Dear colleagues,

We run a group of food and water testing laboratories. Our staff dilute samples and inoculate culture plates by hand all day, and we'd like a two-armed robot station with its own bench to take this over. We plan to have 40 a year built for our own sites.

One hand must uncap tubes and pipette, and carry up to 1 kg. The other holds or carries up to 2 kg. The station works from our rack of 18 tubes (15 ml, 17 mm across, 22 mm caps, 36 x 38 mm apart), 1000 µl tips 82 mm long in refill plates, at least five 90 x 15 mm dishes, and flasks of 500, 150 and 100 ml. The largest is 174 mm high with a 36 mm neck, and a tip must reach its floor. A hand should return to a taught point within 0.2 mm. Staff put labware down by hand, so the station must see where it is.

On the floor it may take up 1.3 x 1.1 m and weigh 250 kg at most, with its bench 700 to 900 mm high. It plugs into an ordinary 230 V socket and draws up to 1200 W. Our other tools fit ISO 9409-1-50-4-M6, and so must its wrists.

People work beside it, so ISO 10218 applies. A power cut mustn't drop an arm or what it holds, and a trapped person must be freed without power. Spilt broth mustn't reach the electrics. Our technicians do repairs on site with hand tools.

Cost matters, but downtime matters more: think of a middle-priced machine. The builder is a special-machine firm with machining, sheet metal, welding, painting and assembly, and regular suppliers of castings, forgings, mouldings, extrusions, printed parts, rubber and electronics.

Kind regards

---

**What one tube asks of two hands**

One hand holds the tube while the other turns off its cap and dips a tip. The hardest places are the deep 500 ml flask and the flask farthest from the pipetting arm. That one stands 677 mm across and 240 mm forward of the arm's shoulder, 718 mm away. An arm with 370 and 350 mm links and a 106.5 mm wrist reaches 826 mm.

**Where the shoulders go**

The pipetting tool is 275 mm long, and its wrist adds 103.5 mm. Over an open 500 ml flask, whose rim stands 221 mm above the bench, the wrist passes at about 600 mm. Arms standing on the bench would have their second axis only 122 mm up. At that carrying height they would reach 674 mm at most, and their bases would stand among the glassware. So both arms hang on a crossbar 600 mm above the bench, and one column behind the labware carries it.

The post is 160 x 140 x 5 mm steel tube. Both shoulders at their peak put 2 x 157 = 314 N m into it. It then leans 0.03 mm at the shoulders (ML²/2EI with L = 580 mm), and its tilt moves a stretched wrist by 0.08 mm. An 80 x 80 x 5 mm tube would move that wrist by 0.5 mm, more than the whole allowance.

**Keeping it on its feet**

The cabinet weighs about 120 kg and is centred 165 mm in front of the column. With castors under its legs, the station resists about 325 N m of backward tipping against those 314 N m. Two base beams move the castors to 560 mm in front of the column and 350 mm behind it, and the resistance grows to about 860 N m. Ballast for the same effect would weigh some 235 kg and break the mass limit. A swinging arm also pushes sideways 1.4 m above the floor, which is to be tested.

**Six axes, two sizes of joint**

Six axes can place a tool at any angle. A seventh joint of about 3.5 kg in the upper arm would add 6 N m at the shoulder, which has none to spare.

With the right arm level and its tool pointing outward, the estimated masses are upper arm 8 kg at 185 mm, forearm 3.1 at 600, wrist links 3 at 735, flange 0.5 at 800, tool 3 at 930 and load 1 at 1,085. Together they ask 96 N m, and about 98 with the wrist at its worst angle. J1 also carries the arm's sideways offsets (8 kg at 140.5 mm and 7.5 kg at 112.5 mm, or 19 N m at a right angle), so it can need √(98² + 19²) = 100 N m. The large motor gives 1.4 N m x 100 x 70 % = 98 N m continuously. J3 needs about 43 N m of the same 98. J4 needs about 12.5 N m, J5 about 10 and J6 less. The small reducer permits 14 N m on average, and its motor gives 29.

So J1 to J3 share one joint and J4 to J6 another, which means few spares for the technicians. Each has a hollow 100:1 strain wave reducer with its own crossed roller bearing. Spur or planetary gears would be cheaper, but their backlash works against 0.2 mm at this reach.

**Inside a joint**

Reducer, frameless motor, brake, encoders and drive board stack along one axis. Reducer, motor and brake form a cartridge that slides in from the output end. A ball bearing steadies the rotor's tail; it floats, with a wave washer behind it.

The brakes hold 2 x 100 = 200 N m and 0.5 x 100 = 50 N m at the outputs. They are spring-applied, so a power cut closes them. A 19-bit encoder reads the output itself, and one step at 826 mm is 0.01 mm. A second encoder gives the rotor's angle, so that the motor takes up its load before the brake opens.

**Cast shells and drawn tubes**

A shoulder housing milled from solid starts as a 116 x 134 x 129 mm block of 5.4 kg, most of it chips. Die casting needs a steel tool for at most 240 housings of a kind a year. Sand casting in A356 suits that number. It asks for draft on the branch, a cored room with 4 mm walls (3.5 mm in the wrist) and machining only at the seats. The caps are sintered in nylon powder, which needs no mould for 240 of each size.

The straight links are 6061 tube, 80 and 70 mm across with 3 mm walls, bonded and pinned to turned ends. At 157 N m the upper tube sees 13 MPa at its turned lap, and the forearm tube 17. Trebled at the pin holes, that is about 50 MPa, against some 97 MPa of fatigue strength for 6061-T6.

**Cap and pipette in one box**

With a tool changer, 18 tubes would mean 36 changes. Instead a bought rotary gripper and a pipette on an electric slide share one box on the right wrist. Shut on a cap, the fingers sweep a radius of 23.5 mm, and the next cap begins at 25. Open, they would hit it, so they come down diagonally between the caps.

Drawn in, a fitted tip ends 21 mm behind the fingers. A 140 mm stroke brings it out, 178 mm beyond the pipette's body, and the largest flask is 172 mm deep inside.

**The other hand and the labware**

The left wrist carries a parallel gripper of 50 N a jaw. To hold 2 kg still it needs a friction of 19.6 / (2 x 50) = 0.2, and the fingers have rubber tape. Carrying asks for more and wet glass gives less, so both are to be tested. One finger shape has a vee for tubes and a wide hollow for flasks and dishes.

The fixtures screw to a drilled plate, each at its own threads. A grid of M6 threads, 100 x 50 mm apart, is left between them for a site's own fixtures. Those that hold flasks and dishes are milled acetal, which is kind to glass. Cameras on the head and both hands look for labware that staff put down.

**Wet bench, dry cabinet**

The bench plate is 12 mm thick. Its working threads are blind, with about 1 mm left under the drill point. A silicone joint surrounds the plate and the column's foot, and all vents are in upright walls. These are flush with the deck's edge, so broth running over it would pass vents, open sockets and the mains inlet. A drip edge and socket caps must be added. The plate's five fixing screws and the three in the deck do pass through, so they are set in sealant under their heads. So are the column's four screws, and its two dowels are covered with it, as their holes open on top of its foot.

**Wires, stops and a trapped hand**

Arm power and data run from board to board through the hollow joints. The tool sleeves are 14 mm thick and can't pass the wrists' 9 mm tubes, so they are strapped outside with loops at the joints. The price is that some combinations of end positions overstretch them, and the controller must be set to exclude these.

Five stop buttons cut the motors, the brake supply and the tools. The right gripper then holds by a brake, the left by self-locking gear. Without power, pressing a soft button in a joint's cap lifts that joint's brake, and a braking unit slows the sinking arm.

Both grippers would also keep hold of a caught finger, so each is bought with a hand release that can be reached from outside. Either of two 6 mm buttons on the right gripper's neck, just under the box, lifts its brake, and the jaws can be pushed apart. A knob on the left gripper, pushed in and turned, winds its jaws apart.

**Building and mending**

The frame and column are welded, then the deck, plate and column go on. Each arm grows outward from its base, one joint at a time. Leads are plugged in through the open housings, and caps go on last. Three screws open a cap. Board and brake come out with hand tools; a bonded motor is changed as a cartridge.

**Check against the brief**

Some changes are not yet in the model: it has no safety scanners, axis stops or safety-rated limits, drip edge or socket caps.

- Floor space: met, 1,112 x 980 mm over buttons, pendant and beams. The arms sweep beyond it.
- Mass: met by estimate, 195 kg.
- Bench height: met, 800 mm.
- Loads of 1 and 2 kg: to be tested. At full stretch the right arm can ask 100 N m of a joint that gives 98 continuously, so the controller must be set to let it pass through such poses but not rest there.
- Labware: met, with 18 tubes, six dishes, three flasks and a tip plate. Reach to every tube with both hands at once, and to the farthest flask past the other arm, is to be tested.
- Flask floor: met, 178 mm against 172.
- Uncapping, pipetting and inoculating plates: to be tested.
- Seeing labware: to be tested, above all with clear glass and dishes.
- Return within 0.2 mm: to be tested.
- 1200 W at 230 V: to be tested. The supplies could deliver 2 x 960 + 300 = 2,220 W, so the controllers have yet to be set to keep the station within 1200 W.
- Power cut: met for both arms, whose brakes hold 200 N m against 100 and 50 against 12.5. Both grippers' jaws lock, but how firmly they then grip is to be tested. The pipette's slide has no brake, so whether it stays put is to be tested.
- Freeing a person: provided for at the arms' joints and at both grippers; the sinking speed and the effort at the grippers are to be tested. Using a gripper's hand release also lets go of the load.
- ISO 10218: missed. Travel is limited only in software, and contact is sensed only by motor current. Before release, safety scanners must therefore be added on the guard socket to stop both arms before anyone comes within their full reach; how far out they must look has to be worked out from the arms' stopping time, and from that their number and places. Work will pause whenever someone is nearer than that, whether to put labware down or to work at the next bench. The laboratories must still be asked whether they can accept that. The axes also need mechanical stops or safety-rated limits.
- Spills: open until the drip edge and caps are added, then to be tested, with the through screws and the column's screws and dowels sealed.
- Tool face: met. The flange is 63 mm across, as in the standard, and has the 31.5 mm recess, so a tool may centre on either. At 66 mm, one that centres on the rim wouldn't go on. On the left wrist, the sleeve's cable tie must first come off that rim.
- Repairs: met, with the motor as a cartridge.
- Cost at 40 a year: not costed; suppliers' prices are needed before release.
- Downtime: not worked out; it needs the parts' service lives and repair times.

design.py (build123d, millimetres) builds the pieces and their assembly, and ends with product, the parts list, where each made piece names the folder of its shop programs. Its other words: bodies: what moves as one, the first standing still; joins: how the copies of a body hold; joints: a tree, each at 0 in the pose drawn; flexible: thin and springy; stops: copies that meet at the end of a range; couples: gears, screws, belts and cables; cables: drawn only; order: each copy with the way it comes from, and how far; show: about six seconds of the product at work; yearly: how many are made in a year; spec: the ratings, loads, sizes and flows of such a product; drives: what moves each axis; tools: tool points with their payload. Part 1 of 5:

FILE: design.py
"""Dual-arm laboratory robot station: two six-axis collaborative arms on a T column over a drilled bench."""

from collections import defaultdict
from dataclasses import dataclass
from functools import cache
from itertools import pairwise
from math import cos, hypot, radians, sin, sqrt, tan
from types import SimpleNamespace as Sizes

from build123d import *


# ---------------------------------------------------------------- standard sizes
PITCH = {2.5: 0.45, 3: 0.5, 4: 0.7, 5: 0.8, 6: 1, 8: 1.25, 12: 1.75}  # ISO coarse threads
CLEARANCE = {2.5: 2.9, 3: 3.4, 4: 4.5, 5: 5.5, 6: 6.6, 8: 9, 12: 13.5}  # ISO 273, medium
CAP_HEAD = {2.5: 4.5, 3: 5.5, 4: 7, 5: 8.5, 6: 10, 8: 13, 12: 18}  # ISO 4762
COUNTERBORE = {2.5: 5, 3: 6, 4: 8, 5: 10, 6: 11, 8: 15, 12: 20}
SUNK_HEAD = 2.24  # ISO 10642: head over thread diameter
SLIP, BOND = 0.04, 0.1  # on the diameter: a pilot's play, a glue line
BEARING_FIT, BEARING_PLAY = 0.016, 0.02  # interference of a fixed outer ring (N7), play of a floating one (G6)
PIN_PLAY = 0.03  # of a dowel that is bonded with retaining compound
TUBE_FIT = 0.03  # interference of a cable tube in its hub
LEAD = 0.5  # lead-in chamfer
EDGE_BREAK = 0.3  # on the cut edges that a hand meets
SLOT_TRAVEL = 1  # beside a pilot or another dowel, a dowel clocks in a radial slot

# ---------------------------------------------------------------- the two sizes of joint
# z runs from the housing's output end to its cap
LARGE = Sizes(
    name="Large", d=116, wall=4, axis=64, reach=76, top=153, blend=4,  # barrel; place and length of the branch
    seam=114, slant=14, taper=1.5, corner=13, crown=3, cap_m=3, lug_r=52,  # cap on its slanted seam
    hub_d=100, hub_t=13, band=14, band_d=118, band_bore=110.5, radial_m=5, radial_l=16, radial_z=7.2, screws=8,  # output hub in the next link's collar
    key=(4, 8), key_out=2.5,  # the pin that clocks a hub in its collar, and the rotor shaft on the reducer
    gear_d=110, gear_t=9, seat=14, gear_pcd=102, gear_m=4, gear_l=20, body_d=90, body_end=36,  # strain wave unit 25
    out_d=76, out_pcd=57, out_m=5, out_l=16, out_sunk=5.2, recess_d=40, dowel=4, spline_d=64, input_d=42, input_bore=29, input_end=46, grub=(4, 6),
    flange_t=4, pilot_d=95, ledge=10, case_d=92, rear=68, rear_t=11,  # motor case
    stator_d=85, stack_z=47, stack=13, coil=5.5, rim=2.2, gap_d=63, rotor_bore=51,  # frameless motor 85 x 13
    bearing=(25, 37, 7), bearing_name="6805", wave=(31, 36.6, 0.4), tail_d=23, shaft_bore=20,
    tube_d=18, tube_bore=14, tube_bearing=(17, 26, 5),
    brake_d=88, brake_t=18, brake_pcd=74, brake_m=4, brake_l=20, ring_d=40,
    board_d=90, post_r=39, plug_r=36, lead_slot=6, plug_way=(25, 30, 4.5),  # from the axis, width and corner; the motor's plug is 25 x 11
)
SMALL = Sizes(
    name="Small", d=76, wall=3.5, axis=48, reach=58, top=114, blend=4,
    seam=79, slant=22, taper=1.3, corner=9, crown=2, cap_m=2.5, lug_r=32.8,
    hub_d=64, hub_t=10, band=12, band_d=77, band_bore=71.5, radial_m=4, radial_l=10, radial_z=6.2, screws=6,
    key=(3, 6), key_out=1.5,
    gear_d=70, gear_t=7, seat=11, gear_pcd=64, gear_m=3, gear_l=16, body_d=54, body_end=27,  # strain wave unit 14
    out_d=45, out_pcd=34, out_m=3, out_l=10, out_sunk=4.6, recess_d=23, dowel=3, spline_d=36, input_d=20, input_bore=14, input_end=35, grub=(3, 5),
    flange_t=3, pilot_d=58, ledge=8, case_d=56, rear=55.5, rear_t=7.5,
    stator_d=50, stack_z=36, stack=14, coil=4, rim=1.6, gap_d=35, rotor_bore=26,  # frameless motor 50 x 14
    bearing=(17, 26, 5), bearing_name="6803", wave=(21.4, 25.6, 0.3), tail_d=16, shaft_bore=13.2,
    tube_d=12.5, tube_bore=9, tube_bearing=(12, 18, 4),
    brake_d=56, brake_t=13, brake_pcd=44, brake_m=3, brake_l=16, ring_d=26,
    board_d=56, post_r=23.5, plug_r=23, lead_slot=4, plug_way=(17.5, 14, 2.5),  # its plug is 12 x 2
)
JOINT_GAP = 0.5  # between a housing and the link that it turns
OUTPUT_FACE = -1  # the reducer's output stands this far out of the housing
SPIGOT = 5  # the hub's pilot in the reducer's output
BAND_SEAT, BRANCH_TAPER = 1.5, 3  # depth of a band's seat; the band's bore is 2 % under it
SLIDE_RING_T, SLIDE_RING_PLAY, BAND_PRESS = 1.5, 0.2, 0.2  # the band presses a slide ring on the face of the housing, and so shuts the gap
WAVE_HIGH = 1.4  # working height of the wave washer behind the rotor's bearing
GASKET_T, GASKET_FITTED, GASKET_LIP = 1.5, 1.3, 0.8
CAP_WALL, CAP_FLOOR, CAP_SCREW = 2.4, 5, 16
LUG_ANGLES, LUG_DEPTH = (70, 180, 290), 14
AIR_GAP, SLOTS, POLES = 0.6, 18, 20
BOARD_T, PLATE_LIP, POST_L, POST_ANGLES = 1.6, 1, 10, (60, 180, 300)
READER, RING_T, RING_GRUB, RING_GRUB_ANGLE = (6, 7, 3), 4.5, (2.5, 5), 155
TAIL_FLAT, TUBE_FLANGE = 0.5, 1.5  # depth of the two flats that drive the brake; the stop of the cable tube
FLAT_PLAY = 0.2  # across the flats, in the brake's hub
BRAKE_SQUARE, BRAKE_FLOAT = 4, 7  # the square of the brake's hub is so much over the shaft, and so long
PLUG_ANGLES = {"power branch": 26, "bus branch": -36, "brake": 84, "motor": 120, "wrist": 156, "bus tube": 206, "power tube": 244, "feed": 270,
               "first pair": 239, "second pair": 271}  # through a small joint's tube the power goes on two plugs of 8 x 2, which pass its bore
BRAKE_SCREW_ANGLE, RELEASE_ANGLE = PLUG_ANGLES["motor"] - 90, -7
RELEASE_ROD, RELEASE_WAY, RELEASE_IDLE = 3, 4, 0.5  # the push rod of a brake's hand release, its hole in the board, and its gap to the button
RELEASE_BUTTON, RELEASE_HOLE, RELEASE_LAND, RELEASE_BARB = (13, 1.2), 10, 1.5, 0.6  # a membrane, flush in the crown of each cap
MATED = {"power": 21, "motor": 29, "signal": 7.3, "flat": 1}  # where the wires leave a plug, over the board; a flat plug lies at its edge and faces out
HEADER = {"power": 10, "motor": 20, "signal": 4.2}  # height of the upright sockets
FLAT_PITCH, POWER_PITCH, MOTOR_PITCH = 2, 5, 7.5
FLAT_PINS = tuple(FLAT_PITCH * (k - 1.5) for k in range(4))
HEAVY_WIRE, PHASE_WIRE, LIGHT_WIRE, SIGNAL_WIRE = 3, 2.2, 1.5, 1  # PTFE cores of 2.5, 1.5, 0.5 and 0.14 mm2
RING_WIRE = 0.8  # 0.08 mm2, the most that a contact of the wrist ring's JST SH plug takes
BUS_WIRE, PAIR_WIRE, BEND = 2.4, 1.8, 3  # four cores and two; a bend's radius in diameters
SEAL_CORD, SEAL_DEPTH, SEAL_WIDTH = 1.5, 1.2, 2
for j in (LARGE, SMALL):  # heights that follow from the stack
    j.r = j.d / 2
    j.ledge_z = j.seat + j.flange_t
    j.brake_z = j.rear + j.rear_t
    j.spigot_z = j.rear + j.bearing[2] + WAVE_HIGH  # end of the brake's pilot
    j.board_z = j.brake_z + j.brake_t + POST_L
    j.plate_z = j.board_z + BOARD_T + POST_L
    j.plate_t = j.tube_bearing[2] + PLATE_LIP
    j.tube_end = j.plate_z + j.tube_bearing[2] + 0.5
    j.absolute_z = j.board_z + BOARD_T + READER[2] + 0.5
    j.commutation_z = j.board_z - READER[2] - 0.5 - RING_T
    j.hub_back = OUTPUT_FACE - j.hub_t
    j.socket = j.hub_t - OUTPUT_FACE - JOINT_GAP  # depth of a collar's bore
    j.dowel_seat = 2 * j.dowel
    j.flats = j.tail_d - 2 * TAIL_FLAT - FLAT_PLAY
    j.lead_r = (j.stator_d + j.gap_d) / 4
    j.button_z = j.top - j.crown / 2 - RELEASE_BUTTON[1]  # seat of the release button

# ---------------------------------------------------------------- links
UPPER_ARM, FOREARM = 370, 350  # from axis to axis
BASE_D, BASE_RIM, BASE_CONE, BASE_H, BASE_ROOM, BASE_BLEND = 172, 16, 38, 57.5, 122, 4
BASE_PCD, BASE_BOLT, BASE_SEAT, BASE_DOWEL, BASE_DOWEL_DEPTH = 148, 8, 12, 8, 10  # bolt circle
PAD_X, PAD_W, PLUG_Z, PLUG_HOLE, PLUG_PITCH = 77, 50, 20, 20, 36
ARM_FACE, ARM_FLANGE_D, ARM_PILOT, ARM_PCD, ARM_SCREWS = 67, 112, 86, 98, 8
UPPER_TUBE_D, FORE_TUBE_D, TUBE_WALL = 80, 70, 3
FLARE, FLARE_RIM, FLARE_STOP, FLARE_PILOT = 26, 6, 4, 3
LAP_SKIM, LAP_PIN, FLARE_PIN_Z = 0.5, 4, 19  # the glued ends of a tube are turned by so much on the diameter, and pinned twice
LINK_DOWEL, LINK_DOWEL_L, ARM_DOWEL_ANGLE, FLANGE_DOWEL_ANGLE = 4, 12, 90, 180  # they clock the arm flanges and the tool flange
ELBOW_RISE, ELBOW_REACH, ELBOW_WALL = 70, 96, 4.5
# Inner and outer (x, z) of each round section of the elbow
ELBOW_ROWS = [((58, 14), (-58, 14)), ((58.5, 19), (-55, 44)), ((61, 24.5), (-37, 77)), ((66, 29), (-2, 100)), ((74, 31.3), (42, 107)), ((85, 32), (85, 108))]
FORE_CONE, FORE_LAP, FORE_BORE = 14, 20, 48
RING_END, RING_WALL_Z, RING_PILOT, RING_PORT_Z = 39, 31, 30, 22
LIGHT_ROOM, LIGHT_BORE, LIGHT_LEADS, FLANGE_D, FLANGE_T = 6, 60, 247.5, 63, 10
LIGHT_T, LIGHT_OUTLET, CUSHION = 5, (3, 4), (68, 1.5)  # the flange seats on metal; foam, squeezed by a third, holds the light ring against it
LIGHT_OUTLET_R = (LIGHT_BORE + LIGHT_OUTLET[0]) / 2 + 0.3
TOOL_FACE = RING_END + LIGHT_ROOM + FLANGE_T
TOOL_PCD, TOOL_PILOT, TOOL_DOWEL, TOOL_SPIGOT = 50, 31.5, 6, 4  # ISO 9409-1-50-4-M6
POSE = {"right": (14.5, -36.5, -49, 83.5, -10.5, 9), "left": (2, 34, 60, 8.5, 88.5, 90)}  # J1 to J6 from the stretched arm
LIMITS = (175, 175, 160, 175, 175, 175)  # to either side
REDUCTION = 100
# Continuous torque: the lesser of motor x 100 x 70 % (98 and 29 N m) and the reducer's permitted average (140 and 14); the drives limit the peak
LARGE.rating, SMALL.rating = {"rated": 98, "peak": 157, "speed": 144}, {"rated": 14, "peak": 28, "speed": 180}

# ---------------------------------------------------------------- column and head
BENCH_Z, SHOULDER_H, MOUNT_X = 800, 600, 140
SHOULDER_Z = BENCH_Z + SHOULDER_H
POST, POST_WALL, POST_CORNER, POST_LAND = (160, 140), 5, 12, 22
CROSSBAR_D, CROSSBAR_WALL = 140, 6
MOUNT_D, MOUNT_T, MOUNT_NECK, MOUNT_SOCKET, MOUNT_BORE = 176, 18, 28, 6, 112
FOOT, FOOT_CORNER, FOOT_BOLTS, FOOT_DOWEL, FOOT_DOWEL_SEAT = (220, 170, 20), 5, (96, 34), 8, 11
DIAMOND_LAND, DIAMOND_FIT = 2.5, 0.025  # the second dowel has two lands, and an r6 shank
HEAD, HEAD_PITCH, HEAD_AT, HEAD_RIBS = (140, 46, 86), 75, (-84, 115), 19  # (y, z) of its screws from the shoulder axis
BRACKET_W, BRACKET_T, BRACKET_TOP, BRACKET_BAR, BRACKET_TAIL, BRACKET_SCREWS = 42, 14, 160, (66, 84), 20, 12

# ---------------------------------------------------------------- bench and cabinet
BENCH, BENCH_FRONT, DECK_T, RIM = (1000, 510), -420, 12, 15
BENCH_Y = BENCH_FRONT + BENCH[1] / 2
PLATE, PLATE_CORNER = (BENCH[0] - 2 * RIM - 1, 316), 6
PLATE_Y = BENCH_FRONT + RIM + 0.5 + PLATE[1] / 2
GRID, GRID_COUNT, GRID_THREAD = (100, 50), (10, 6), 8  # all holes are blind, so that a spill stays on the bench
SEALANT = (3, 6)  # width and depth of the silicone joint round the plate
SECTION, SECTION_WALL, SECTION_CORNER, PANEL_T = 40, 3, 4, 1.5
FRAME = (BENCH[0] - 2 * PANEL_T, BENCH[1] - 2 * PANEL_T)
CASTOR_H, LEG_PAD = 82, 12
# Two beams carry the castors far enough out that 314 N m, both shoulders at their peak, lifts no foot
BEAM_H, BEAM_WALL, CASTOR_Y, BEAM_END, BEAM_PLUG = 60, 2.5, (-560, 350), 30, (5, 17)
BEAM_Y, BEAM_L = sum(CASTOR_Y) / 2, CASTOR_Y[1] - CASTOR_Y[0] + 2 * BEAM_END
FRAME_BOTTOM, FRAME_TOP = CASTOR_H + LEG_PAD + BEAM_H, BENCH_Z - DECK_T
LEG_L = FRAME_TOP - FRAME_BOTTOM
LEG_X, LEG_Y = (FRAME[0] - SECTION) / 2, (FRAME[1] - SECTION) / 2
LONG_RAIL, SHORT_RAIL = FRAME[0] - 2 * SECTION, FRAME[1] - 2 * SECTION
BEARER_T, RAIL_SCREW_X, RAIL_INSET, PLATE_BACK_SCREW = 30, 430, 6, -110
PANEL_SCREWS = (70, LEG_L - 90)  # above the foot of the legs
SHELF_T, SHELF_Z = 3, FRAME_BOTTOM + SECTION
GROMMET_AT, GROMMET_HOLE, GROMMET_COLLAR = (143, 15), 50, 4
SWITCH_ROW, BUTTON_HOLE = 500, 22.3  # 22 mm switches and sockets to IEC 60947-5-1, above the foot of the legs
FRONT_FITTINGS = {"Stop": 380, "Reset": 310, "LAN": -310, "USB": -380}  # along their panel
REAR_FITTINGS, SIDE_FITTINGS = {"Stop": 380, "Guard": -310, "Pendant": -380}, {"Stop": 0}
PORT_DEPTH, PORT_NUT = 30, (22, 27, 6)
RJ45, USB_A, GUARD_THREAD, PENDANT_THREAD = (11.9, 10.8), (12.5, 5.1), 12, 16  # the sockets' mouths: IEC 60603-7, USB type A, M12 x 1 and M16 x 0.75
PENDANT, PENDANT_AT, PENDANT_SCREEN, PENDANT_STOP = (240, 160, 40), (-20, 370), (154, 88), (90, 50)  # parked on the left wall
PENDANT_MAGNET, PENDANT_MAGNETS = (30, 5), (85, 45)  # four discs are glued into its back
PENDANT_LEAD_D, PENDANT_COIL, PENDANT_TURNS = 8, 150, 4  # its 5 m lead lies coiled under the cabinet
DAMPER, DAMPER_AT = (50, 44, 70), (128, 5)  # it shorts the motor rails when they are off
INLET_AT, INLET_CUT = (-330, 270), (48, 28)  # IEC 60320 inlet behind
VENTS, VENT_SLOT, VENT_PITCH = (3, 8), (90, 6), (120, 16)
CONTROLLER, CONTROLLER_X = (260, 360, 220), (-300, 300)
COMPUTER, COMPUTER_AT = (200, 180, 80), (0, -265)
SUPPLY, SUPPLY_AT = (110, 160, 50), (-72, -55)
SWITCH, SWITCH_AT = (90, 140, 30), (40, -55)
MAINS_BLOCK, MAINS_BLOCK_AT = (50, 100, 40), (128, -115)
RELAY, RELAY_AT = (45, 110, 100), (135, -285)
JUNCTION, JUNCTION_AT = (56, 120, 50), (-135, -265)
FUSE_BLOCK, FUSE_BLOCK_AT = (30, 60, 40), (-148, -130)
EAR = 16
RIVET_NUTS = {5: (7, 11.5, 5.5), 6: (9, 14.5, 6.5)}  # flush rivet nuts: hole, length, and the depth at which the thread starts
EARTH_AT, EARTH_LUG = (120, 340), (9.5, 0.8, 20)  # the earth bolt of each panel; its ring terminal
EARTH_STUD, NUT, TOOTHED_WASHER = (11, 1.5, 12), (5, 8, 4.7), (5.3, 10, 0.6)  # M5 on the frame: flange and length; ISO 4032; DIN 6798 A

# ---------------------------------------------------------------- tools; z leaves the tool face
BOX_W, BOX_FRONT, BOX_BACK, BOX_L = 88, 37, -61, 205
BOX_SIDE, BOX_TOP, BOX_BOTTOM, COVER_T = 6, 12, 10, 2
BOX_Y, BOX_DEPTH, BOX_INNER = (BOX_FRONT + BOX_BACK) / 2, BOX_FRONT - BOX_BACK, BOX_W / 2 - BOX_SIDE
SIDE_SCREWS, COVER_SCREWS, TOOL_CAMERA_X, BOX_INLET = (-46, 32), 22, -24, (24, 30)
COVER_TAB, COVER_TAB_X = (30, 6), 19
GLAND, GLAND_NUT = (20, 1.5, 8, 24, 24), (26, 5)  # M20: thread, pitch, thread length, across flats, height; its lock nut
TERMINAL, TERMINAL_AT, TERMINAL_SCREWS = (16, 20, 24), (29, -33), 5
ROTARY, ROTARY_AT, ROTARY_Z, ROTARY_SCREWS = (50, 50, 133), (13, 5), 60, (90, 170)
SPINDLE_D, JAW_BASE, JAW_Z, JAW_TAB = 44, (56, 26, 10), 215, (6, 16, 15)
JAW_RELEASE = (3, 1.5)  # radius of the buttons that lift the jaws' brake, and how far they stand out of the spindle's neck
CAP_JAW_OPEN, CAP_JAW_TRAVEL, CAP_PINION_D = 35, (-11, 2), 6  # gap as drawn; each jaw inward and outward
CAP_FINGER, CAP_PAD, CAP_BEVEL = (12, 16, 50), (3, 16, 22), 3  # shut on a cap, the fingers sweep R23.5; the next cap in the rack begins at 25
SLIDE, SLIDE_Y, SLIDE_Z, SLIDE_STROKE, SLIDE_SCREWS = (22, 30, 181), -41, 13, 140, (40, 170)
SLIDE_MOTOR = (22, 24, 52)  # it lies beside the slide, and turns the lead screw by a belt
CARRIAGE, CARRIAGE_Z, CARRIAGE_SCREWS = (6, 28, 24), 38, 6
# Drawn in, a tip ends 21 behind the cap fingers; run out, it stands 178 beyond body and mount, and the largest flask is 172 deep
PIPETTE, PIPETTE_Z, NOZZLE, PIPETTE_SCREWS = (20, 26, 62), 14, 104, 24
MOUNT_PLATE, MOUNT_Z = (6, *PIPETTE[1:]), PIPETTE_Z + PIPETTE[2] / 2
PIPETTE_WAY, PIPETTE_WAY_CORNER = 1.5, 3.5  # room round the pipette where it passes the bottom plate
TIP_L, TIP_COLLAR, TIP_D = 82, 23, 9  # 1000 ul tip
SADDLE, SADDLE_BASE, SADDLE_CHEEK, SADDLE_SCREWS = (64, 64, 56), 10, 7, (21, 36)
GRIPPER, GUIDE, GUIDE_Z = (49.9, 60, 46), (62, 126, 31), 57
GRIPPER_KNOB = (8, 6)  # radius and height; pushed in and turned, it winds the jaws apart by hand
JAW, JAW_LIP, PINION_D, RACK = (34, 12.5), 1, 14, (6, 64, 9)
GRIP_OPEN, GRIP_TRAVEL = 52, (-25, 22.5)  # gap between the fingers as drawn; each jaw inward and outward
FINGER_L, FINGER_T, FINGER_W, FINGER_ROOT, FINGER_HEEL = 110, 6, 18, 10, 24
INSERT, INSERT_SCREWS, GRIP_TAPE = (12, 72), (68, 80), 1
HOLLOW, VEE = (45, 3.5, 44), (80, 9, 12, 2)  # radius or angle, depth, and place behind the tip; the root of the vee
RAIL_W, LID_ROOM = 4, 2.5  # a rail takes a dish by its base, and the lid passes so far behind it
CAMERA, LENS, CAMERA_SCREWS = (29, 29, 42), (24, 10), 9
CAMERA_PLATE, CAMERA_PLATE_SCREWS, CAMERA_OFFSET = (29, 61, 3), 8, 36
PLUG_STEMS, CAMERA_SOCKETS = {"right": 78, "left": 42}, {"right": 16, "left": -15}

# ---------------------------------------------------------------- fixtures and labware
TRAY, TRAY_AT, TRAY_WALL, TRAY_FLOOR, TRAY_SCREWS = (214, 124, 17), (-314, -322), 4, 6, 72
TRAY_CLIP, TRAY_CLIP_SCREWS, TRAY_CLIP_STOP = (26, 35, 4), (8, 3), 30
TUBE_GRID, TUBE_PITCH, RACK_H = (6, 3), (36, 38), 54
TUBE_D, TUBE_L, TUBE_CAP = 17, 118, (22, 11)
TIP_FRAME, TIP_AT, TIP_WINDOW, TIP_POST, TIP_POSTS = (144, 100, 8), (-386, -175), (104, 68), (10, 108), (62, 40)
TIP_PLATE, TIP_PITCH, TIP_COLUMNS, TIP_ROWS = (122, 72, 10), 11, (-4, 2, 3, 4), (-2, 0, 2)
TIP_CLIP, TIP_CLIP_SCREWS, TIP_CLIP_STOPS, TIP_PLAY = (36, 10, 10), 13, 7, 0.2
BLOCK, BLOCK_AT, BLOCK_SPLIT, BLOCK_POCKET, BLOCK_SCREWS = (328, 112, 60), (302, -240), 27, 13, (149, 41)
BLOCK_WASHER = (6.4, 18, 1.6)  # ISO 7093
FLASKS = {"Flask 500 ml": (-99, 98, 174, 36), "Flask 150 ml": (7, 74, 129, 32), "Flask 100 ml": (113, 66, 109, 30)}  # x on the block, base, height, neck
STOPPER_PROUD, STOPPER_L, SQUEEZE = 13, 42, 0.6  # a soft stopper is so much wider than its neck
STAND_FOOT, STAND_POST, STAND_SOCKET, STAND_SCREWS = (56, 56, 10), (14, 158), 14, 19
STORE_AT, STORE, STORE_WALL, STORE_FLOOR, STORE_PITCH, STORE_SHELF, STORE_POST_Y = (-40, -202), (60, 105, 175), 11, 15, 26, 4, 44
DISH, DISHES, FINGER_WAY = (90, 15), 6, 30  # 90 mm culture dish; a finger passes between it and the wall of the store
DISH_LIP, STORE_STOP = 1.5, 1  # the lid stands out over the base; a step on each shelf stops the base
REST_AT, REST, REST_LEDGE = (57, -357), (56, 56, 27), (14, 2.5)  # a tube's cone passes through the ledge of its seat

# ---------------------------------------------------------------- outside cables and their straps
TRUNK_D, SLEEVE_D, LEAD_D, LACING_D = 12, 14, 5, 3
STRAP_W, STRAP_T, STRAP_BUCKLE, TIE_W, BUNDLE, COLUMN_STRAP_Z = 24, 2, 155, 4, 26, BENCH_Z + 208
BUCKLE = (16, 5, 2.5)  # length, thickness, and how far it stands out beside its strap
BASE_STRAP_W = 20  # as wide as the base's collar, so that the shoulder's branch passes 2 clear of the buckle
RISERS = {"right trunk": (-6, 10, TRUNK_D), "left trunk": (7, -12, TRUNK_D), "head": (8, 15, 7), "right sleeve": (12, 3, SLEEVE_D),
          "left sleeve": (-9, -8, SLEEVE_D)}  # place in the grommet and diameter
ARM_LOOP, FORE_LOOP = (UPPER_TUBE_D + SLEEVE_D) / 2 + 1, (FORE_TUBE_D + SLEEVE_D) / 2 + 1  # from the barrel's axis to the cable's
EYE_D, EYE_L = SLEEVE_D + 4, 10  # beside a joint an eye leads the sleeve round the barrel, out of the next link's path
COLLAR_LOOP, FLANGE_LOOP = (LARGE.band_d + EYE_D) / 2 + 1, (SMALL.d + EYE_D) / 2 + 1
BASE_EYE = Pos(COLLAR_LOOP, 0, 10)  # the J2 housing passes 6 clear of it
ELBOW_EYE, FLANGE_EYE = Pos(COLLAR_LOOP, 0, TIE_W / 2), Pos(FLANGE_LOOP, 0, TIE_W / 2) * Rot(-45, 0, 0)
UPPER_TIE_Z, FORE_TIE_Z, ELBOW_TIE_Z = (60, 176), 176, 8  # along their tube or collar


# ================================================================ features
UP, DOWN = (Align.CENTER, Align.CENTER, Align.MIN), (Align.CENTER, Align.CENTER, Align.MAX)
FLIP = Rot(180, 0, 0)
BOTH = (-1, 1)


def spin(angle):
    return Rot(0, 0, angle)


def facing(point, way):
    """A place whose z points along way."""
    return Location(Plane(origin=point, z_dir=way))


def ring(count, radius, z=0, start=0, flip=False):
    return [spin(start + 360 * k / count) * Pos(radius, 0, z) * (FLIP if flip else Pos()) for k in range(count)]


def radial(count, radius, z, start=0):
    return [spin(start + 360 * k / count) * Pos(radius, 0, z) * Rot(0, 90, 0) for k in range(count)]


def corners(x, y, z=0):
    return [Pos(i * x, k * y, z) for i in BOTH for k in BOTH]


def chamfered(points):
    """The corners of an outline; a third number breaks that corner by so much."""
    out = []
    for before, (x, y, *size), after in zip(points[-1:] + points[:-1], points, points[1:] + points[:1]):
        for other in (before, after) if size else ():
            run = hypot(other[0] - x, other[1] - y)
            out.append((x + (other[0] - x) * size[0] / run, y + (other[1] - y) * size[0] / run))
        if not size:
            out.append((x, y))
    return out


def section(points, plane=Plane.XZ):
    with BuildSketch(plane) as sketch:
        Polygon(*chamfered(points), align=None)
    return sketch.sketch


@dataclass
class Holes:
    """Equal holes; each place lies on the face, with z pointing out of it."""
    places: list
    d: float
    depth: float
    kind: str = "drill"  # drill, tap or ream
    blind: bool = False
    bore: tuple = ()  # counterbore: diameter and depth
    sink: float = 0  # countersink: diameter at the face
    low: float = 0  # how far under the face the screw bears
    above: float = 0  # metal that stands over the face
    pitch: float = 0
    point: float = 140  # angle of the drill

    @property
    def pilot(self):
        return {"drill": self.d, "tap": round(round((self.d - self.pitch) * 20) / 20, 2), "ream": round(self.d - 0.2, 2)}[self.kind]

    @property
    def pilot_depth(self):
        return self.depth + self.blind * {"drill": 0, "tap": 2 * self.pitch, "ream": 0.5}[self.kind]

    def seats(self):
        return [at * Pos(0, 0, -self.low) for at in self.places]

    def threads(self):
        return [{"male": False, "d": self.d, "pitch": self.pitch, "from": list(at.position), "to": list((at * Pos(0, 0, -self.depth)).position)}
                for at in self.places]


def plain(d, depth, places, blind=False):
    return Holes(places, d, depth, blind=blind)


def tapped(m, depth, places, blind=True, pitch=0, **more):
    return Holes(places, m, depth, "tap", blind, pitch=pitch or PITCH[m], **more)


def reamed(d, depth, places, blind=True):
    return Holes(places, d, depth, "ream", blind)


def cleared(m, depth, places):
    return Holes(places, CLEARANCE[m], depth)


def counterbored(m, depth, sunk, places, above=0):
    return Holes(places, CLEARANCE[m], depth, bore=(COUNTERBORE[m], sunk), low=sunk, above=above)


def countersunk(m, depth, places, low=0.1):
    return Holes(places, CLEARANCE[m], depth, sink=SUNK_HEAD * m + 2 * low, low=low)


def drill(*sets):
    """Cuts the holes in the part that is being built."""
    for holes in sets:
        r, pilot, start = holes.d / 2, holes.pilot / 2, holes.above + 0.3
        if holes.bore:
            mouth = [(holes.bore[0] / 2, start), (holes.bore[0] / 2, -holes.bore[1]), (r, -holes.bore[1])]
        else:
            mouth = [(holes.sink / 2 + start, start), (r, r - holes.sink / 2)] if holes.sink else [(r, start)]
        if holes.blind:
            end = [(r, -holes.depth), *([(pilot, -holes.depth), (pilot, -holes.pilot_depth)] if holes.kind != "drill" else []),
                   (0, -holes.pilot_depth - pilot / tan(radians(holes.point / 2)))]
        else:
            end = [(r, -holes.depth - 0.3), (0, -holes.depth - 0.3)]
        cutter = Solid.revolve(Face(Wire.make_polygon([(x, 0, z) for x, z in [(0, start), *mouth, *end]])), 360, Axis.Z)
        add([at * cutter for at in holes.places], mode=Mode.SUBTRACT)


def pin_slot(d, depth, at):
    """For a dowel; it lies along the x of a place on the face."""
    return Sizes(width=d + SLIP, depth=depth, at=at)


def cut_slot(slot):
    with BuildSketch(Plane(slot.at)) as outline:
        SlotCenterToCenter(SLOT_TRAVEL, slot.width)
    extrude(outline.sketch, amount=-slot.depth, mode=Mode.SUBTRACT)


def turned(profile, *holes):
    with BuildPart() as piece:
        revolve(section(profile), Axis.Z)
        drill(*holes)
    return piece.part


def sleeve(bore, d, z0, z1, *edge):
    return turned([(bore / 2, z0, *edge), (d / 2, z0, *edge), (d / 2, z1, *edge), (bore / 2, z1, *edge)])


def handled_rims(face):
    """The outline of a face and its openings, but for the round holes, which their screws and fittings cover."""
    return [face.outer_wire(), *(wire for wire in face.inner_wires() if wire.edges().filter_by(GeomType.LINE))]


def break_edges(*faces):
    """On the part that is being built."""
    chamfer([edge for face in faces for wire in handled_rims(face) for edge in wire.edges()], EDGE_BREAK)


def plate(size, corner, *holes):
    with BuildPart() as piece:
        with BuildSketch():
            RectangleRounded(size[0], size[1], corner)
        extrude(amount=size[2])
        drill(*holes)
    return piece.part


# ================================================================ joint housings and links
def branch_end(j):
    """The end face of a housing's branch; z points to the next joint."""
    return Pos(j.reach, 0, j.axis) * Rot(0, 90, 0)


def seam(j):
    """The slanted face on which the cap sits."""
    return Pos(0, 0, j.seam) * Rot(0, -j.slant, 0)


def lugs(j):
    points = [(j.lug_r * cos(radians(a)), j.lug_r * sin(radians(a))) for a in LUG_ANGLES]
    return [Pos(x, y, j.seam + x * tan(radians(j.slant))) * spin(a) for (x, y), a in zip(points, LUG_ANGLES)]


def collar_holes(j, end):
    return countersunk(j.radial_m, j.r - BAND_SEAT - j.hub_d / 2,
                       [end * at for at in radial(j.screws, j.r - BAND_SEAT, -j.radial_z, 180 / j.screws)], low=0.2)


def keyway_depth(j):
    return j.radial_z + j.key[0] / 2 + 0.5


def cut_keyway(j, end):
    with BuildSketch(Plane(end * Pos(j.hub_d / 2, 0, 0))) as keyway:
        SlotCenterToCenter(2 * j.key_out, j.key[0] + SLIP)
    extrude(keyway.sketch, amount=-keyway_depth(j), mode=Mode.SUBTRACT)


def key_hole(j, z):
    """In the rim of a hub, for the pin that enters the collar's keyway."""
    return reamed(j.key[0], j.key[1] - j.key_out, radial(1, j.hub_d / 2, z))


def cut_collar(j, end):
    """Band seat, bore and keyway for the hub, and radial screw holes, behind the end face of a link."""
    add(end * sleeve(j.d - 2 * BAND_SEAT, j.d + 6, -j.band, 1), mode=Mode.SUBTRACT)
    add(end * turned([(0, -j.socket), (j.hub_d / 2, -j.socket), (j.hub_d / 2, -LEAD), (j.hub_d / 2 + LEAD, 0), (0, 0)]), mode=Mode.SUBTRACT)
    cut_keyway(j, end)
    drill(collar_holes(j, end))


def branch_sizes(j, to_tube):
    """Length, outer radius, and the radius and start of the neck inside."""
    if to_tube:
        return ARM_FACE, ARM_FLANGE_D / 2, ARM_PILOT / 2 - 2, ARM_FACE - 14
    return j.reach, j.r, j.hub_d / 2 - 4, j.reach - j.socket - 4


def housing_skin(j, to_tube=False, stock=0):
    reach, radius, _, _ = branch_sizes(j, to_tube)
    straight = 1 if to_tube else j.band - 1
    with BuildPart() as skin:
        with Locations(Pos(0, 0, -stock) * spin(180)):
            Cylinder(j.r, j.top + 20, align=UP)
        with Locations(Pos(0, 0, j.axis) * Rot(0, 90, 0) * spin(90)):
            Cone(radius - BRANCH_TAPER, radius, reach - straight, align=UP)
        fillet([e for e in skin.edges() if e.geom_type == GeomType.BSPLINE], j.blend)
        with Locations(Pos(reach + stock, 0, j.axis) * Rot(0, 90, 0) * spin(90)):
            Cylinder(radius, straight + stock, align=DOWN)
        split(bisect_by=Plane(seam(j) * Pos(0, 0, stock)), keep=Keep.BOTTOM)
    return skin.part


def housing_room(j, to_tube=False, past=1):
    """The cored room, with the ledge for the cartridge and the lugs for the cap."""
    reach, radius, neck, neck_x = branch_sizes(j, to_tube)
    inner, floor, wide = j.r - j.wall, j.ledge_z + j.ledge, radius - BRANCH_TAPER - j.wall
    with BuildPart() as room:
        add(Pos(0, 0, j.axis) * Rot(0, 90, 0) * turned([(0, 0), (wide, 0), (wide, neck_x - 4), (neck, neck_x), (neck, reach + past), (0, reach + past)]))
        with Locations((0, 0, floor)):
            Box(2 * (neck_x + 6), j.d, j.axis, align=DOWN, mode=Mode.SUBTRACT)
        revolve(section([(0, -past), (j.gear_d / 2 - 2, -past), (j.gear_d / 2 - 2, j.ledge_z - 4), (j.pilot_d / 2 - 1.5, j.ledge_z - 2),
                         (j.pilot_d / 2 - 1.5, floor), (inner, floor), (inner, j.top + past), (0, j.top + past)]), Axis.Z)
        for at in lugs(j):
            with BuildSketch(Plane(at * Pos(0, 0, -LUG_DEPTH))):
                with Locations((4, 0)):
                    SlotCenterToCenter(8, 2 * (j.lug_r - j.pilot_d / 2 - 0.5))
            extrude(amount=LUG_DEPTH + 6, mode=Mode.SUBTRACT)
    return room.part


def ledge_holes(j):
    return tapped(j.gear_m, j.ledge, ring(j.screws, j.gear_pcd / 2, j.ledge_z, 180 / j.screws, flip=True), blind=False)


def lug_holes(j):
    return tapped(j.cap_m, 11, lugs(j), bore=(CLEARANCE[j.cap_m], 3), above=1.5)


def arm_face_holes():
    face = Pos(ARM_FACE, 0, LARGE.axis) * Rot(0, 90, 0)
    return (tapped(5, 10, [face * at for at in ring(ARM_SCREWS, ARM_PCD / 2, 0, 180 / ARM_SCREWS)]),
            reamed(LINK_DOWEL, LINK_DOWEL_L / 2 + 0.5, [face * at for at in ring(1, ARM_PCD / 2, 0, ARM_DOWEL_ANGLE)]))


def housing(j, to_tube=False):
    skirt, pilot, floor = j.gear_d / 2 + 0.4, j.pilot_d / 2, j.ledge_z + j.ledge
    with BuildPart() as piece:
        add(housing_skin(j, to_tube))
        add(housing_room(j, to_tube), mode=Mode.SUBTRACT)
        revolve(section([(0, 0), (skirt + LEAD, 0), (skirt, LEAD), (skirt, j.ledge_z), (pilot, j.ledge_z), (pilot, floor + 0.5), (0, floor + 0.5)]), Axis.Z,
                mode=Mode.SUBTRACT)
        drill(ledge_holes(j), lug_holes(j))
        if to_tube:
            bore = [(0, -FLARE_PILOT - 1), (ARM_PILOT / 2, -FLARE_PILOT - 1), (ARM_PILOT / 2, -LEAD), (ARM_PILOT / 2 + LEAD, 0), (0, 0)]
            add(Pos(ARM_FACE, 0, j.axis) * Rot(0, 90, 0) * turned(bore), mode=Mode.SUBTRACT)
            drill(*arm_face_holes())
        else:
            cut_collar(j, branch_end(j))
    return piece.part


def make_shoulder_housing():
    return housing(LARGE)


def make_arm_housing():
    return housing(LARGE, to_tube=True)


def make_wrist_housing():
    return housing(SMALL)


def cap_body(j, wall=0):
    low = j.seam - j.r * tan(radians(j.slant)) - 4
    foot, r, top = j.r - wall, j.r - j.taper - wall, j.top - wall
    with BuildPart() as body:
        with BuildSketch(Plane.XZ) as half:
            with BuildLine():
                Polyline((0, top), (0, low), (foot, low), (r, top - j.crown))
                TangentArc((0, top), (r, top - j.crown), tangent=(1, 0))
            make_face()
            fillet(half.vertices().group_by(Axis.X)[-2], j.corner - wall)
        revolve(axis=Axis.Z)
    return body.part


def cap_holes(j):
    lift = GASKET_FITTED / cos(radians(j.slant)) + CAP_FLOOR
    return Holes([at * Pos(0, 0, lift + 1) for at in lugs(j)], CLEARANCE[j.cap_m], CAP_FLOOR + 4, bore=(COUNTERBORE[j.cap_m], 1), low=1, above=j.top - j.axis)


def release_place(j, z=0):
    return spin(RELEASE_ANGLE) * Pos(j.plug_r, 0, z)


def button_hole(j):
    return Holes([release_place(j, j.top)], RELEASE_HOLE, j.top - j.button_z + RELEASE_LAND, bore=(RELEASE_BUTTON[0] + 0.6, j.top - j.button_z))


def cap(j):
    with BuildPart() as room:
        add(cap_body(j, CAP_WALL))
        with Locations([Pos(at.position.X, at.position.Y, j.axis) for at in lugs(j)]):
            Cylinder(COUNTERBORE[j.cap_m] / 2 + 1.2, j.top, align=UP, mode=Mode.SUBTRACT)  # screw posts
        with Locations(release_place(j, j.button_z - RELEASE_LAND)):
            Cylinder(RELEASE_BUTTON[0] / 2 + RELEASE_LAND, j.corner, align=UP, mode=Mode.SUBTRACT)  # pad under the button
    with BuildPart() as feet:  # they reach through the gasket and limit its squeeze
        with Locations(lugs(j)):
            Cylinder(COUNTERBORE[j.cap_m] / 2, CAP_FLOOR)
        split(bisect_by=Plane(seam(j)), keep=Keep.TOP)
    with BuildPart() as piece:
        add(cap_body(j))
        add(room.part, mode=Mode.SUBTRACT)
        split(bisect_by=Plane(seam(j) * Pos(0, 0, GASKET_FITTED)), keep=Keep.TOP)
        add(feet.part)
        drill(cap_holes(j), button_hole(j))
    return piece.part


def make_large_cap():
    return cap(LARGE)


def make_small_cap():
    return cap(SMALL)


def make_release_button():
    """A closed grommet, seated on z = 0."""
    (d, thick), neck = RELEASE_BUTTON, RELEASE_HOLE / 2
    return turned([(0, 0), (neck - 1, 0), (neck - 1, -2 * RELEASE_LAND), (neck - 0.3, -2 * RELEASE_LAND), (neck + RELEASE_BARB, -RELEASE_LAND),
                   (neck, -RELEASE_LAND), (neck, 0), (d / 2, 0), (d / 2, thick, LEAD), (0, thick)])


def gasket(j):
    stretch, inner = 1 / cos(radians(j.slant)), j.r - j.wall - 0.5
    ears, hole = [(at.position.X * stretch + GASKET_T / 2 * tan(radians(j.slant)), at.position.Y) for at in lugs(j)], COUNTERBORE[j.cap_m] / 2 + 0.6
    with BuildPart() as piece:
        with BuildSketch():
            Ellipse((j.r + GASKET_LIP) * stretch, j.r + GASKET_LIP)
            Ellipse(inner * stretch, inner, mode=Mode.SUBTRACT)
            with Locations(ears):
                Circle(hole + 1.2)
                Circle(hole, mode=Mode.SUBTRACT)
        extrude(amount=GASKET_T)
    return piece.part


def make_large_gasket():
    return gasket(LARGE)


def make_small_gasket():
    return gasket(SMALL)


def band(j):
    return sleeve(j.band_bore, j.band_d, -j.band, JOINT_GAP - SLIDE_RING_T + BAND_PRESS)


def make_large_band():
    return band(LARGE)


def make_small_band():
    return band(SMALL)


def make_forearm_band():
    """Over the two collars that don't turn."""
    return sleeve(SMALL.band_bore, SMALL.band_d, -SMALL.band + 0.1, -0.1)


def slide_ring(j):
    return sleeve(j.d - 2 * BAND_SEAT + SLIDE_RING_PLAY, j.band_d, 0, SLIDE_RING_T)


def make_large_slide_ring():
    return slide_ring(LARGE)


def make_small_slide_ring():
    return slide_ring(SMALL)


BASE_COLLAR = Pos(0, 0, BASE_H)
BASE_PAD = Pos(PAD_X, 0, PLUG_Z) * Rot(0, 90, 0)


def base_holes():
    bolts = Holes(ring(4, BASE_PCD / 2, BASE_SEAT + 1, 45), CLEARANCE[BASE_BOLT], BASE_SEAT + 1, bore=(20, 1), low=1, above=BASE_CONE - BASE_SEAT)
    dowels = reamed(BASE_DOWEL, BASE_DOWEL_DEPTH, ring(1, BASE_PCD / 2, 0, 90, flip=True))
    return bolts, dowels, plain(PLUG_HOLE, 30, [BASE_PAD]), tapped(3, 8, [BASE_PAD * Pos(0, s * PLUG_PITCH / 2, 0) for s in BOTH])


def base_slot():
    return pin_slot(BASE_DOWEL, BASE_DOWEL_DEPTH, ring(1, BASE_PCD / 2, 0, -90, flip=True)[0])


def base_room(past=1):
    neck = LARGE.hub_d / 2 - 4
    return turned([(0, -past), (BASE_ROOM / 2, -past), (BASE_ROOM / 2, BASE_RIM - 4), (neck, BASE_CONE - 2), (neck, BASE_H + past), (0, BASE_H + past)])


def base_skin(stock=0):
    with BuildPart() as skin:
        with BuildSketch(Plane.XZ) as half:
            Polygon((0, -stock), (BASE_D / 2, -stock), (BASE_D / 2, BASE_RIM), (LARGE.r, BASE_CONE), (LARGE.r, BASE_H + stock), (0, BASE_H + stock), align=None)
            fillet(half.vertices().filter_by_position(Axis.Y, BASE_RIM, BASE_CONE), BASE_BLEND)
        revolve(axis=Axis.Z)
        with BuildSketch(Plane.XZ):  # pad for the plug, with draft from the parting
            with Locations((PAD_X + 3, 1)):
                RectangleRounded(PAD_X - 40, BASE_CONE - 2, 2, align=(Align.MAX, Align.MIN))
        extrude(amount=PAD_W / 2, both=True, taper=1.5)
    return skin.part


def make_arm_base():
    with BuildPart() as piece:
        add(base_skin())
        add(base_room(), mode=Mode.SUBTRACT)
        with Locations(BASE_PAD):
            Box(BASE_D, BASE_D, 20, align=UP, mode=Mode.SUBTRACT)
        cut_collar(LARGE, BASE_COLLAR)
        drill(*base_holes())
        cut_slot(base_slot())
    return piece.part


ELBOW_START, ELBOW_END = FLIP, Pos(ELBOW_REACH, 0, ELBOW_RISE) * Rot(0, 90, 0)


def elbow_bend(wall=0):
    with BuildPart() as body:
        for (x0, z0), (x1, z1) in ELBOW_ROWS:
            with BuildSketch(Plane(origin=((x0 + x1) / 2, 0, (z0 + z1) / 2), x_dir=(x0 - x1, 0, z0 - z1), z_dir=(z1 - z0, 0, x0 - x1))):
                Circle(hypot(x1 - x0, z1 - z0) / 2 - wall)
        loft()
    return body.part


def elbow_skin(stock=0):
    with BuildPart() as body:
        add(elbow_bend())
        for j, end in ((LARGE, ELBOW_START), (SMALL, ELBOW_END)):
            with Locations(end * Pos(0, 0, stock)):
                Cylinder(j.r - 0.2, j.band + stock, align=DOWN)
    return body.part


def elbow_room(past=1):
    with BuildPart() as room:
        add(elbow_bend(ELBOW_WALL))
        for j, end in ((LARGE, ELBOW_START), (SMALL, ELBOW_END)):  # a ledge inside each collar, on which the hub stops
            with Locations(end * Pos(0, 0, -j.band - 3)):
                Cylinder(j.r + 1, j.band, align=UP, mode=Mode.SUBTRACT)
            with Locations(end * Pos(0, 0, past)):
                Cylinder(j.hub_d / 2 - 4, j.band + 3.5 + past, align=DOWN)
    return room.part


def make_elbow():
    with BuildPart() as piece:
        add(elbow_skin())
        add(elbow_room(), mode=Mode.SUBTRACT)
        cut_collar(LARGE, ELBOW_START)
        cut_collar(SMALL, ELBOW_END)
    return piece.part


UPPER_TUBE_L = UPPER_ARM - 2 * (ARM_FACE + FLARE_STOP)
FORE_TUBE_L = FOREARM - ELBOW_REACH - SMALL.reach - 2 * FORE_CONE


def arm_flange_profile():
    pilot, socket, bore = (ARM_PILOT - SLIP) / 2, (UPPER_TUBE_D - LAP_SKIM + BOND) / 2, UPPER_TUBE_D / 2 - TUBE_WALL
    return [(bore, -FLARE_PILOT, LEAD), (pilot, -FLARE_PILOT, LEAD), (pilot, 0), (ARM_FLANGE_D / 2, 0, LEAD), (ARM_FLANGE_D / 2, FLARE_RIM + 2),
            (socket + 7, FLARE - 9), (socket + 1.8, FLARE), (socket, FLARE, LEAD), (socket, FLARE_STOP), (bore, FLARE_STOP)]


def arm_flange_holes():
    return counterbored(5, FLARE_RIM + 1, 1, ring(ARM_SCREWS, ARM_PCD / 2, FLARE_RIM + 1, 180 / ARM_SCREWS), above=FLARE - FLARE_RIM)


def lap_pins(r, depth, *heights):
    """Two opposite holes through each glued lap."""
    return reamed(LAP_PIN, depth, [at for z in heights for at in radial(2, r, z)], blind=False)


def arm_flange_pins():
    return (lap_pins(ARM_PCD / 2 - 1, 9, FLARE_PIN_Z), reamed(LINK_DOWEL, LINK_DOWEL_L / 2, ring(1, ARM_PCD / 2, 0, ARM_DOWEL_ANGLE, flip=True)))


def make_arm_flange():
    return turned(arm_flange_profile(), arm_flange_holes(), *arm_flange_pins())


def upper_tube_profile():
    r, seat, bore, lap = UPPER_TUBE_D / 2, (UPPER_TUBE_D - LAP_SKIM) / 2, UPPER_TUBE_D / 2 - TUBE_WALL, FLARE - FLARE_STOP
    end = [(seat, 0, LEAD), (seat, lap), (r, lap + 0.5)]
    return [(bore, 0), *end, *[(x, UPPER_TUBE_L - z, *edge) for x, z, *edge in reversed(end)], (bore, UPPER_TUBE_L)]


def upper_tube_pins():
    return lap_pins(UPPER_TUBE_D / 2, TUBE_WALL, FLARE_PIN_Z - FLARE_STOP, UPPER_TUBE_L - FLARE_PIN_Z + FLARE_STOP)


def make_upper_arm_tube():
    return turned(upper_tube_profile(), upper_tube_pins())


FORE_SEAT = FORE_TUBE_D - 2 * TUBE_WALL + LAP_SKIM


def fore_tube_profile():
    end = [(FORE_SEAT / 2, 0, LEAD), (FORE_SEAT / 2, FORE_LAP + 1), (FORE_TUBE_D / 2 - TUBE_WALL, FORE_LAP + 1.5)]
    return [(FORE_TUBE_D / 2, 0), *end, *[(x, FORE_TUBE_L - z, *edge) for x, z, *edge in reversed(end)], (FORE_TUBE_D / 2, FORE_TUBE_L)][::-1]


def fore_tube_pins():
    return lap_pins(FORE_TUBE_D / 2, TUBE_WALL, FORE_LAP / 2, FORE_TUBE_L - FORE_LAP / 2)


def make_forearm_tube():
    return turned(fore_tube_profile(), fore_tube_pins())

def forearm_end_profile():
    pilot, lap, end = (SMALL.hub_d - SLIP) / 2, (FORE_SEAT - BOND) / 2, FORE_CONE + FORE_LAP
    return [(FORE_BORE / 2, -SMALL.hub_t, LEAD), (pilot, -SMALL.hub_t, LEAD), (pilot, 0), (SMALL.r, 0), (SMALL.r, 2), (FORE_TUBE_D / 2, FORE_CONE),
            (lap, FORE_CONE), (lap, end, LEAD), (lap - 3.5, end, LEAD), (lap - 3.5, 6), (FORE_BORE / 2, 1)]


def forearm_end_holes():
    j = SMALL
    return (tapped(j.radial_m, (j.hub_d - FORE_BORE) / 2, radial(j.screws, j.hub_d / 2, -j.radial_z, 180 / j.screws), blind=False), key_hole(j, -j.radial_z),
            lap_pins(FORE_SEAT / 2, 4, FORE_CONE + FORE_LAP / 2))


def make_forearm_end():
    return turned(forearm_end_profile(), *forearm_end_holes())


RING_ANGLES = {"socket": 0, "button": 90, "second button": 180}
RING_PINS, RING_PIN_PITCH = ((6, 1), (None, 4), (None, 5), (3, 2)), 1  # of the board's six-way plug: minus and plus of the socket, both buttons and the light
RING_SOCKET, *RING_BUTTONS = (radial(1, SMALL.r, RING_PORT_Z, angle)[0] for angle in RING_ANGLES.values())


def wrist_ring_profile():
    j, room = SMALL, SMALL.hub_d / 2 - 3
    return [(j.hub_d / 2, 0, LEAD), (j.r - BAND_SEAT, 0, 0.3), (j.r - BAND_SEAT, j.band), (j.r, j.band, 0.3), (j.r, RING_END, 0.3),
            (RING_PILOT / 2, RING_END, LEAD), (RING_PILOT / 2, RING_WALL_Z), (room, RING_WALL_Z), (room, j.socket), (j.hub_d / 2, j.socket)]


def wrist_ring_holes():
    return (tapped(4, RING_END - RING_WALL_Z, ring(4, TOOL_PCD / 2, RING_END, 22.5), blind=False), collar_holes(SMALL, FLIP),
            tapped(12, 10, RING_BUTTONS, blind=False, pitch=1), tapped(8, 10, [RING_SOCKET], blind=False, pitch=1),
            reamed(LINK_DOWEL, LINK_DOWEL_L / 2, ring(1, TOOL_PCD / 2, RING_END, FLANGE_DOWEL_ANGLE)),
            Holes(ring(1, LIGHT_BORE / 2 - 0.5, RING_END, LIGHT_LEADS), 8, RING_END - RING_WALL_Z + 2, blind=True, point=118))


def make_wrist_ring():
    with BuildPart() as piece:
        add(turned(wrist_ring_profile(), *wrist_ring_holes()))
        cut_keyway(SMALL, FLIP)
    return piece.part


def tool_flange_profile():
    pilot, neck, recess = (RING_PILOT - SLIP) / 2, LIGHT_BORE / 2 - 0.1, TOOL_FACE - 6
    return [(0, RING_END - 3), (pilot, RING_END - 3, LEAD), (pilot, RING_END), (neck, RING_END, LEAD), (neck, RING_END + LIGHT_ROOM),
            (FLANGE_D / 2, RING_END + LIGHT_ROOM, 0.3), (FLANGE_D / 2, TOOL_FACE, 1), (TOOL_PILOT / 2, TOOL_FACE, LEAD), (TOOL_PILOT / 2, recess), (0, recess)]


def tool_flange_holes():
    return (counterbored(4, TOOL_FACE - RING_END, 7, ring(4, TOOL_PCD / 2, TOOL_FACE, 22.5)), tapped(6, 12, ring(4, TOOL_PCD / 2, TOOL_FACE, 45)),
            reamed(TOOL_DOWEL, 7, ring(1, TOOL_PCD / 2, TOOL_FACE)))


def tool_flange_pin():
    return reamed(LINK_DOWEL, LINK_DOWEL_L / 2 + 0.5, ring(1, TOOL_PCD / 2, RING_END, FLANGE_DOWEL_ANGLE, flip=True))


def make_tool_flange():
    return turned(tool_flange_profile(), *tool_flange_holes(), tool_flange_pin())


# ================================================================ the cartridge of a joint
def motor_case_profile(j):
    """One bore through the rear wall takes the floating bearing, the wave washer and the brake's pilot."""
    body, stator, coil, seat = j.body_d / 2, (j.stator_d + BOND) / 2, j.stator_d / 2 - j.rim + 1, (j.bearing[1] + BEARING_PLAY) / 2
    pilot, step, stack_end = (j.pilot_d - SLIP) / 2, j.body_end + 3, j.stack_z + j.stack
    return [(body, j.seat, LEAD), (j.gear_d / 2, j.seat, 0.3), (j.gear_d / 2, j.ledge_z, 0.3), (pilot, j.ledge_z), (pilot, step), (j.case_d / 2, step + 3),
            (j.case_d / 2, j.brake_z, LEAD), (seat, j.brake_z, LEAD), (seat, j.rear, 0.2),
            (coil, j.rear), (coil, stack_end), (stator, stack_end), (stator, j.body_end + 0.5, LEAD), (body, j.body_end + 0.5)]


def motor_case_holes(j):
    return (cleared(j.gear_m, j.flange_t, ring(j.screws, j.gear_pcd / 2, j.seat, 180 / j.screws, flip=True)),
            tapped(j.brake_m, j.rear_t, ring(2, j.brake_pcd / 2, j.brake_z, BRAKE_SCREW_ANGLE), blind=False))


def motor_case(j):
    """The motor's plug passes a notch in the rear wall, ahead of its stator."""
    inner, width, corner = j.plug_way
    with BuildPart() as piece:
        revolve(section(motor_case_profile(j)), Axis.Z)
        with BuildSketch(Plane(Pos(0, 0, j.brake_z) * spin(PLUG_ANGLES["motor"]))):
            with Locations((inner, 0)):
                RectangleRounded(j.r, width, corner, align=(Align.MIN, Align.CENTER))
        extrude(amount=-plug_way_depth(j), mode=Mode.SUBTRACT)
        drill(*motor_case_holes(j))
    return piece.part


def plug_way_depth(j):
    return j.rear_t + 1


def make_large_motor_case():
    return motor_case(LARGE)


def make_small_motor_case():
    return motor_case(SMALL)


def rotor_shaft_profile(j):
    front, magnets, end = j.body_end + 1, j.stack_z - 2, j.commutation_z + RING_T
    socket, seat, journal, tail = j.input_d / 2, (j.rotor_bore - SLIP) / 2, j.bearing[0] / 2 + 0.005, (j.tail_d - SLIP) / 2
    web = j.stack_z + j.stack + 3
    return [(socket, front, LEAD), (seat + 2, front, LEAD), (seat + 2, magnets), (seat, magnets), (seat, web, LEAD), (journal + 1.3, web),
            (journal + 1.3, j.rear), (journal, j.rear), (journal, j.brake_z, 0.2), (tail, j.brake_z), (tail, end, 0.3), (j.shaft_bore / 2, end, 0.3),
            (j.shaft_bore / 2, web - 5), (socket - 2, web - 5), (socket - 2, j.input_end), (socket, j.input_end)]


DRIVE_PIN_ANGLE = 225


def rotor_shaft_holes(j):
    """For two set screws that lock the shaft on the reducer's input, and for the pin that drives it by its keyway."""
    r, z = (j.rotor_bore - SLIP) / 2 + 2, (j.body_end + j.stack_z - 1) / 2
    wall = r - j.input_d / 2 + 0.5
    return tapped(j.grub[0], wall, radial(4, r, z)[:2], blind=False), reamed(j.key[0], wall, radial(1, r, z, DRIVE_PIN_ANGLE), blind=False)


def rotor_shaft(j):
    with BuildPart() as piece:
        revolve(section(rotor_shaft_profile(j)), Axis.Z)
        with Locations([spin(a) * Pos(j.flats / 2, 0, j.brake_z) for a in (0, 180)]):
            Box(2, j.tail_d, j.board_z, align=(Align.MIN, Align.CENTER, Align.MIN), mode=Mode.SUBTRACT)
        drill(*rotor_shaft_holes(j))
    return piece.part


def make_large_rotor_shaft():
    return rotor_shaft(LARGE)


def make_small_rotor_shaft():
    return rotor_shaft(SMALL)


def hub_profile(j):
    rim, pilot, tip = (j.hub_d - SLIP) / 2, (j.recess_d - SLIP) / 2, OUTPUT_FACE + SPIGOT - 0.2
    return [(j.tube_d / 2, j.hub_back, LEAD), (rim, j.hub_back, LEAD), (rim, OUTPUT_FACE, LEAD), (pilot, OUTPUT_FACE), (pilot, tip, LEAD),
            (j.tube_d / 2, tip, LEAD)]


def seal_groove(j):
    """Root radius and the two flanks of the groove in the hub's pilot."""
    return j.recess_d / 2 - SEAL_DEPTH, OUTPUT_FACE + 1.2, OUTPUT_FACE + 1.2 + SEAL_WIDTH


def hub_holes(j):
    """The output screws enter 1.5 diameters, and end 1.5 pitches or more short of their threads."""
    half, z = 180 / j.screws, -JOINT_GAP - j.radial_z
    return (counterbored(j.out_m, j.hub_t, j.out_sunk, ring(j.screws, j.out_pcd / 2, j.hub_back, flip=True)),
            tapped(j.radial_m, j.radial_l - (j.r - BAND_SEAT - j.hub_d / 2) + 2, radial(j.screws, j.hub_d / 2, z, half)), key_hole(j, z))


def output_dowel(j, z):
    return ring(1, j.out_pcd / 2, z, 180 / j.screws, flip=True)[0]


def hub_slot(j):
    return pin_slot(j.dowel, j.hub_t, output_dowel(j, j.hub_back))


def hub(j):
    root, z0, z1 = seal_groove(j)
    with BuildPart() as piece:
        revolve(section(hub_profile(j)), Axis.Z)
        add(sleeve(2 * root, j.recess_d + 1, z0, z1), mode=Mode.SUBTRACT)
        drill(*hub_holes(j))
        cut_slot(hub_slot(j))
    return piece.part


def make_large_hub():
    return hub(LARGE)


def make_small_hub():
    return hub(SMALL)


def ring_seat(j):
    """Diameter of the cable tube under the absolute ring and its bearing."""
    return j.tube_bearing[0]


def cable_tube_profile(j):
    """Pressed into the hub, and carried by a bearing beside the absolute ring."""
    fit, outer, flange, seat = (j.tube_d + TUBE_FIT) / 2, j.tube_d / 2 - 0.05, j.tube_d / 2 + TUBE_FLANGE, ring_seat(j) / 2 - 0.005
    start, hub_end = j.hub_back - TUBE_FLANGE, OUTPUT_FACE + SPIGOT - 1
    return [(j.tube_bore / 2, start, LEAD), (flange, start, 0.3), (flange, j.hub_back), (fit, j.hub_back), (fit, hub_end), (outer, hub_end + 1),
            (outer, j.absolute_z), (seat, j.absolute_z), (seat, j.tube_end, 0.3), (j.tube_bore / 2, j.tube_end, LEAD)]


def make_large_cable_tube():
    return turned(cable_tube_profile(LARGE))


def make_small_cable_tube():
    return turned(cable_tube_profile(SMALL))


def posts(j, z=0):
    return [spin(a) * Pos(j.post_r, 0, z) for a in POST_ANGLES]


def board_bore(j):
    return j.tube_d + 2


def drive_board(j):
    return turned([(board_bore(j) / 2, 0), (j.board_d / 2, 0), (j.board_d / 2, BOARD_T), (board_bore(j) / 2, BOARD_T)], plain(3.2, BOARD_T, posts(j, BOARD_T)),
                  plain(RELEASE_WAY, BOARD_T, [release_place(j, BOARD_T)]))


def make_large_drive_board():
    return drive_board(LARGE)


def make_small_drive_board():
    return drive_board(SMALL)


def retaining_holes(j):
    return cleared(3, j.plate_t, posts(j, j.plate_t))
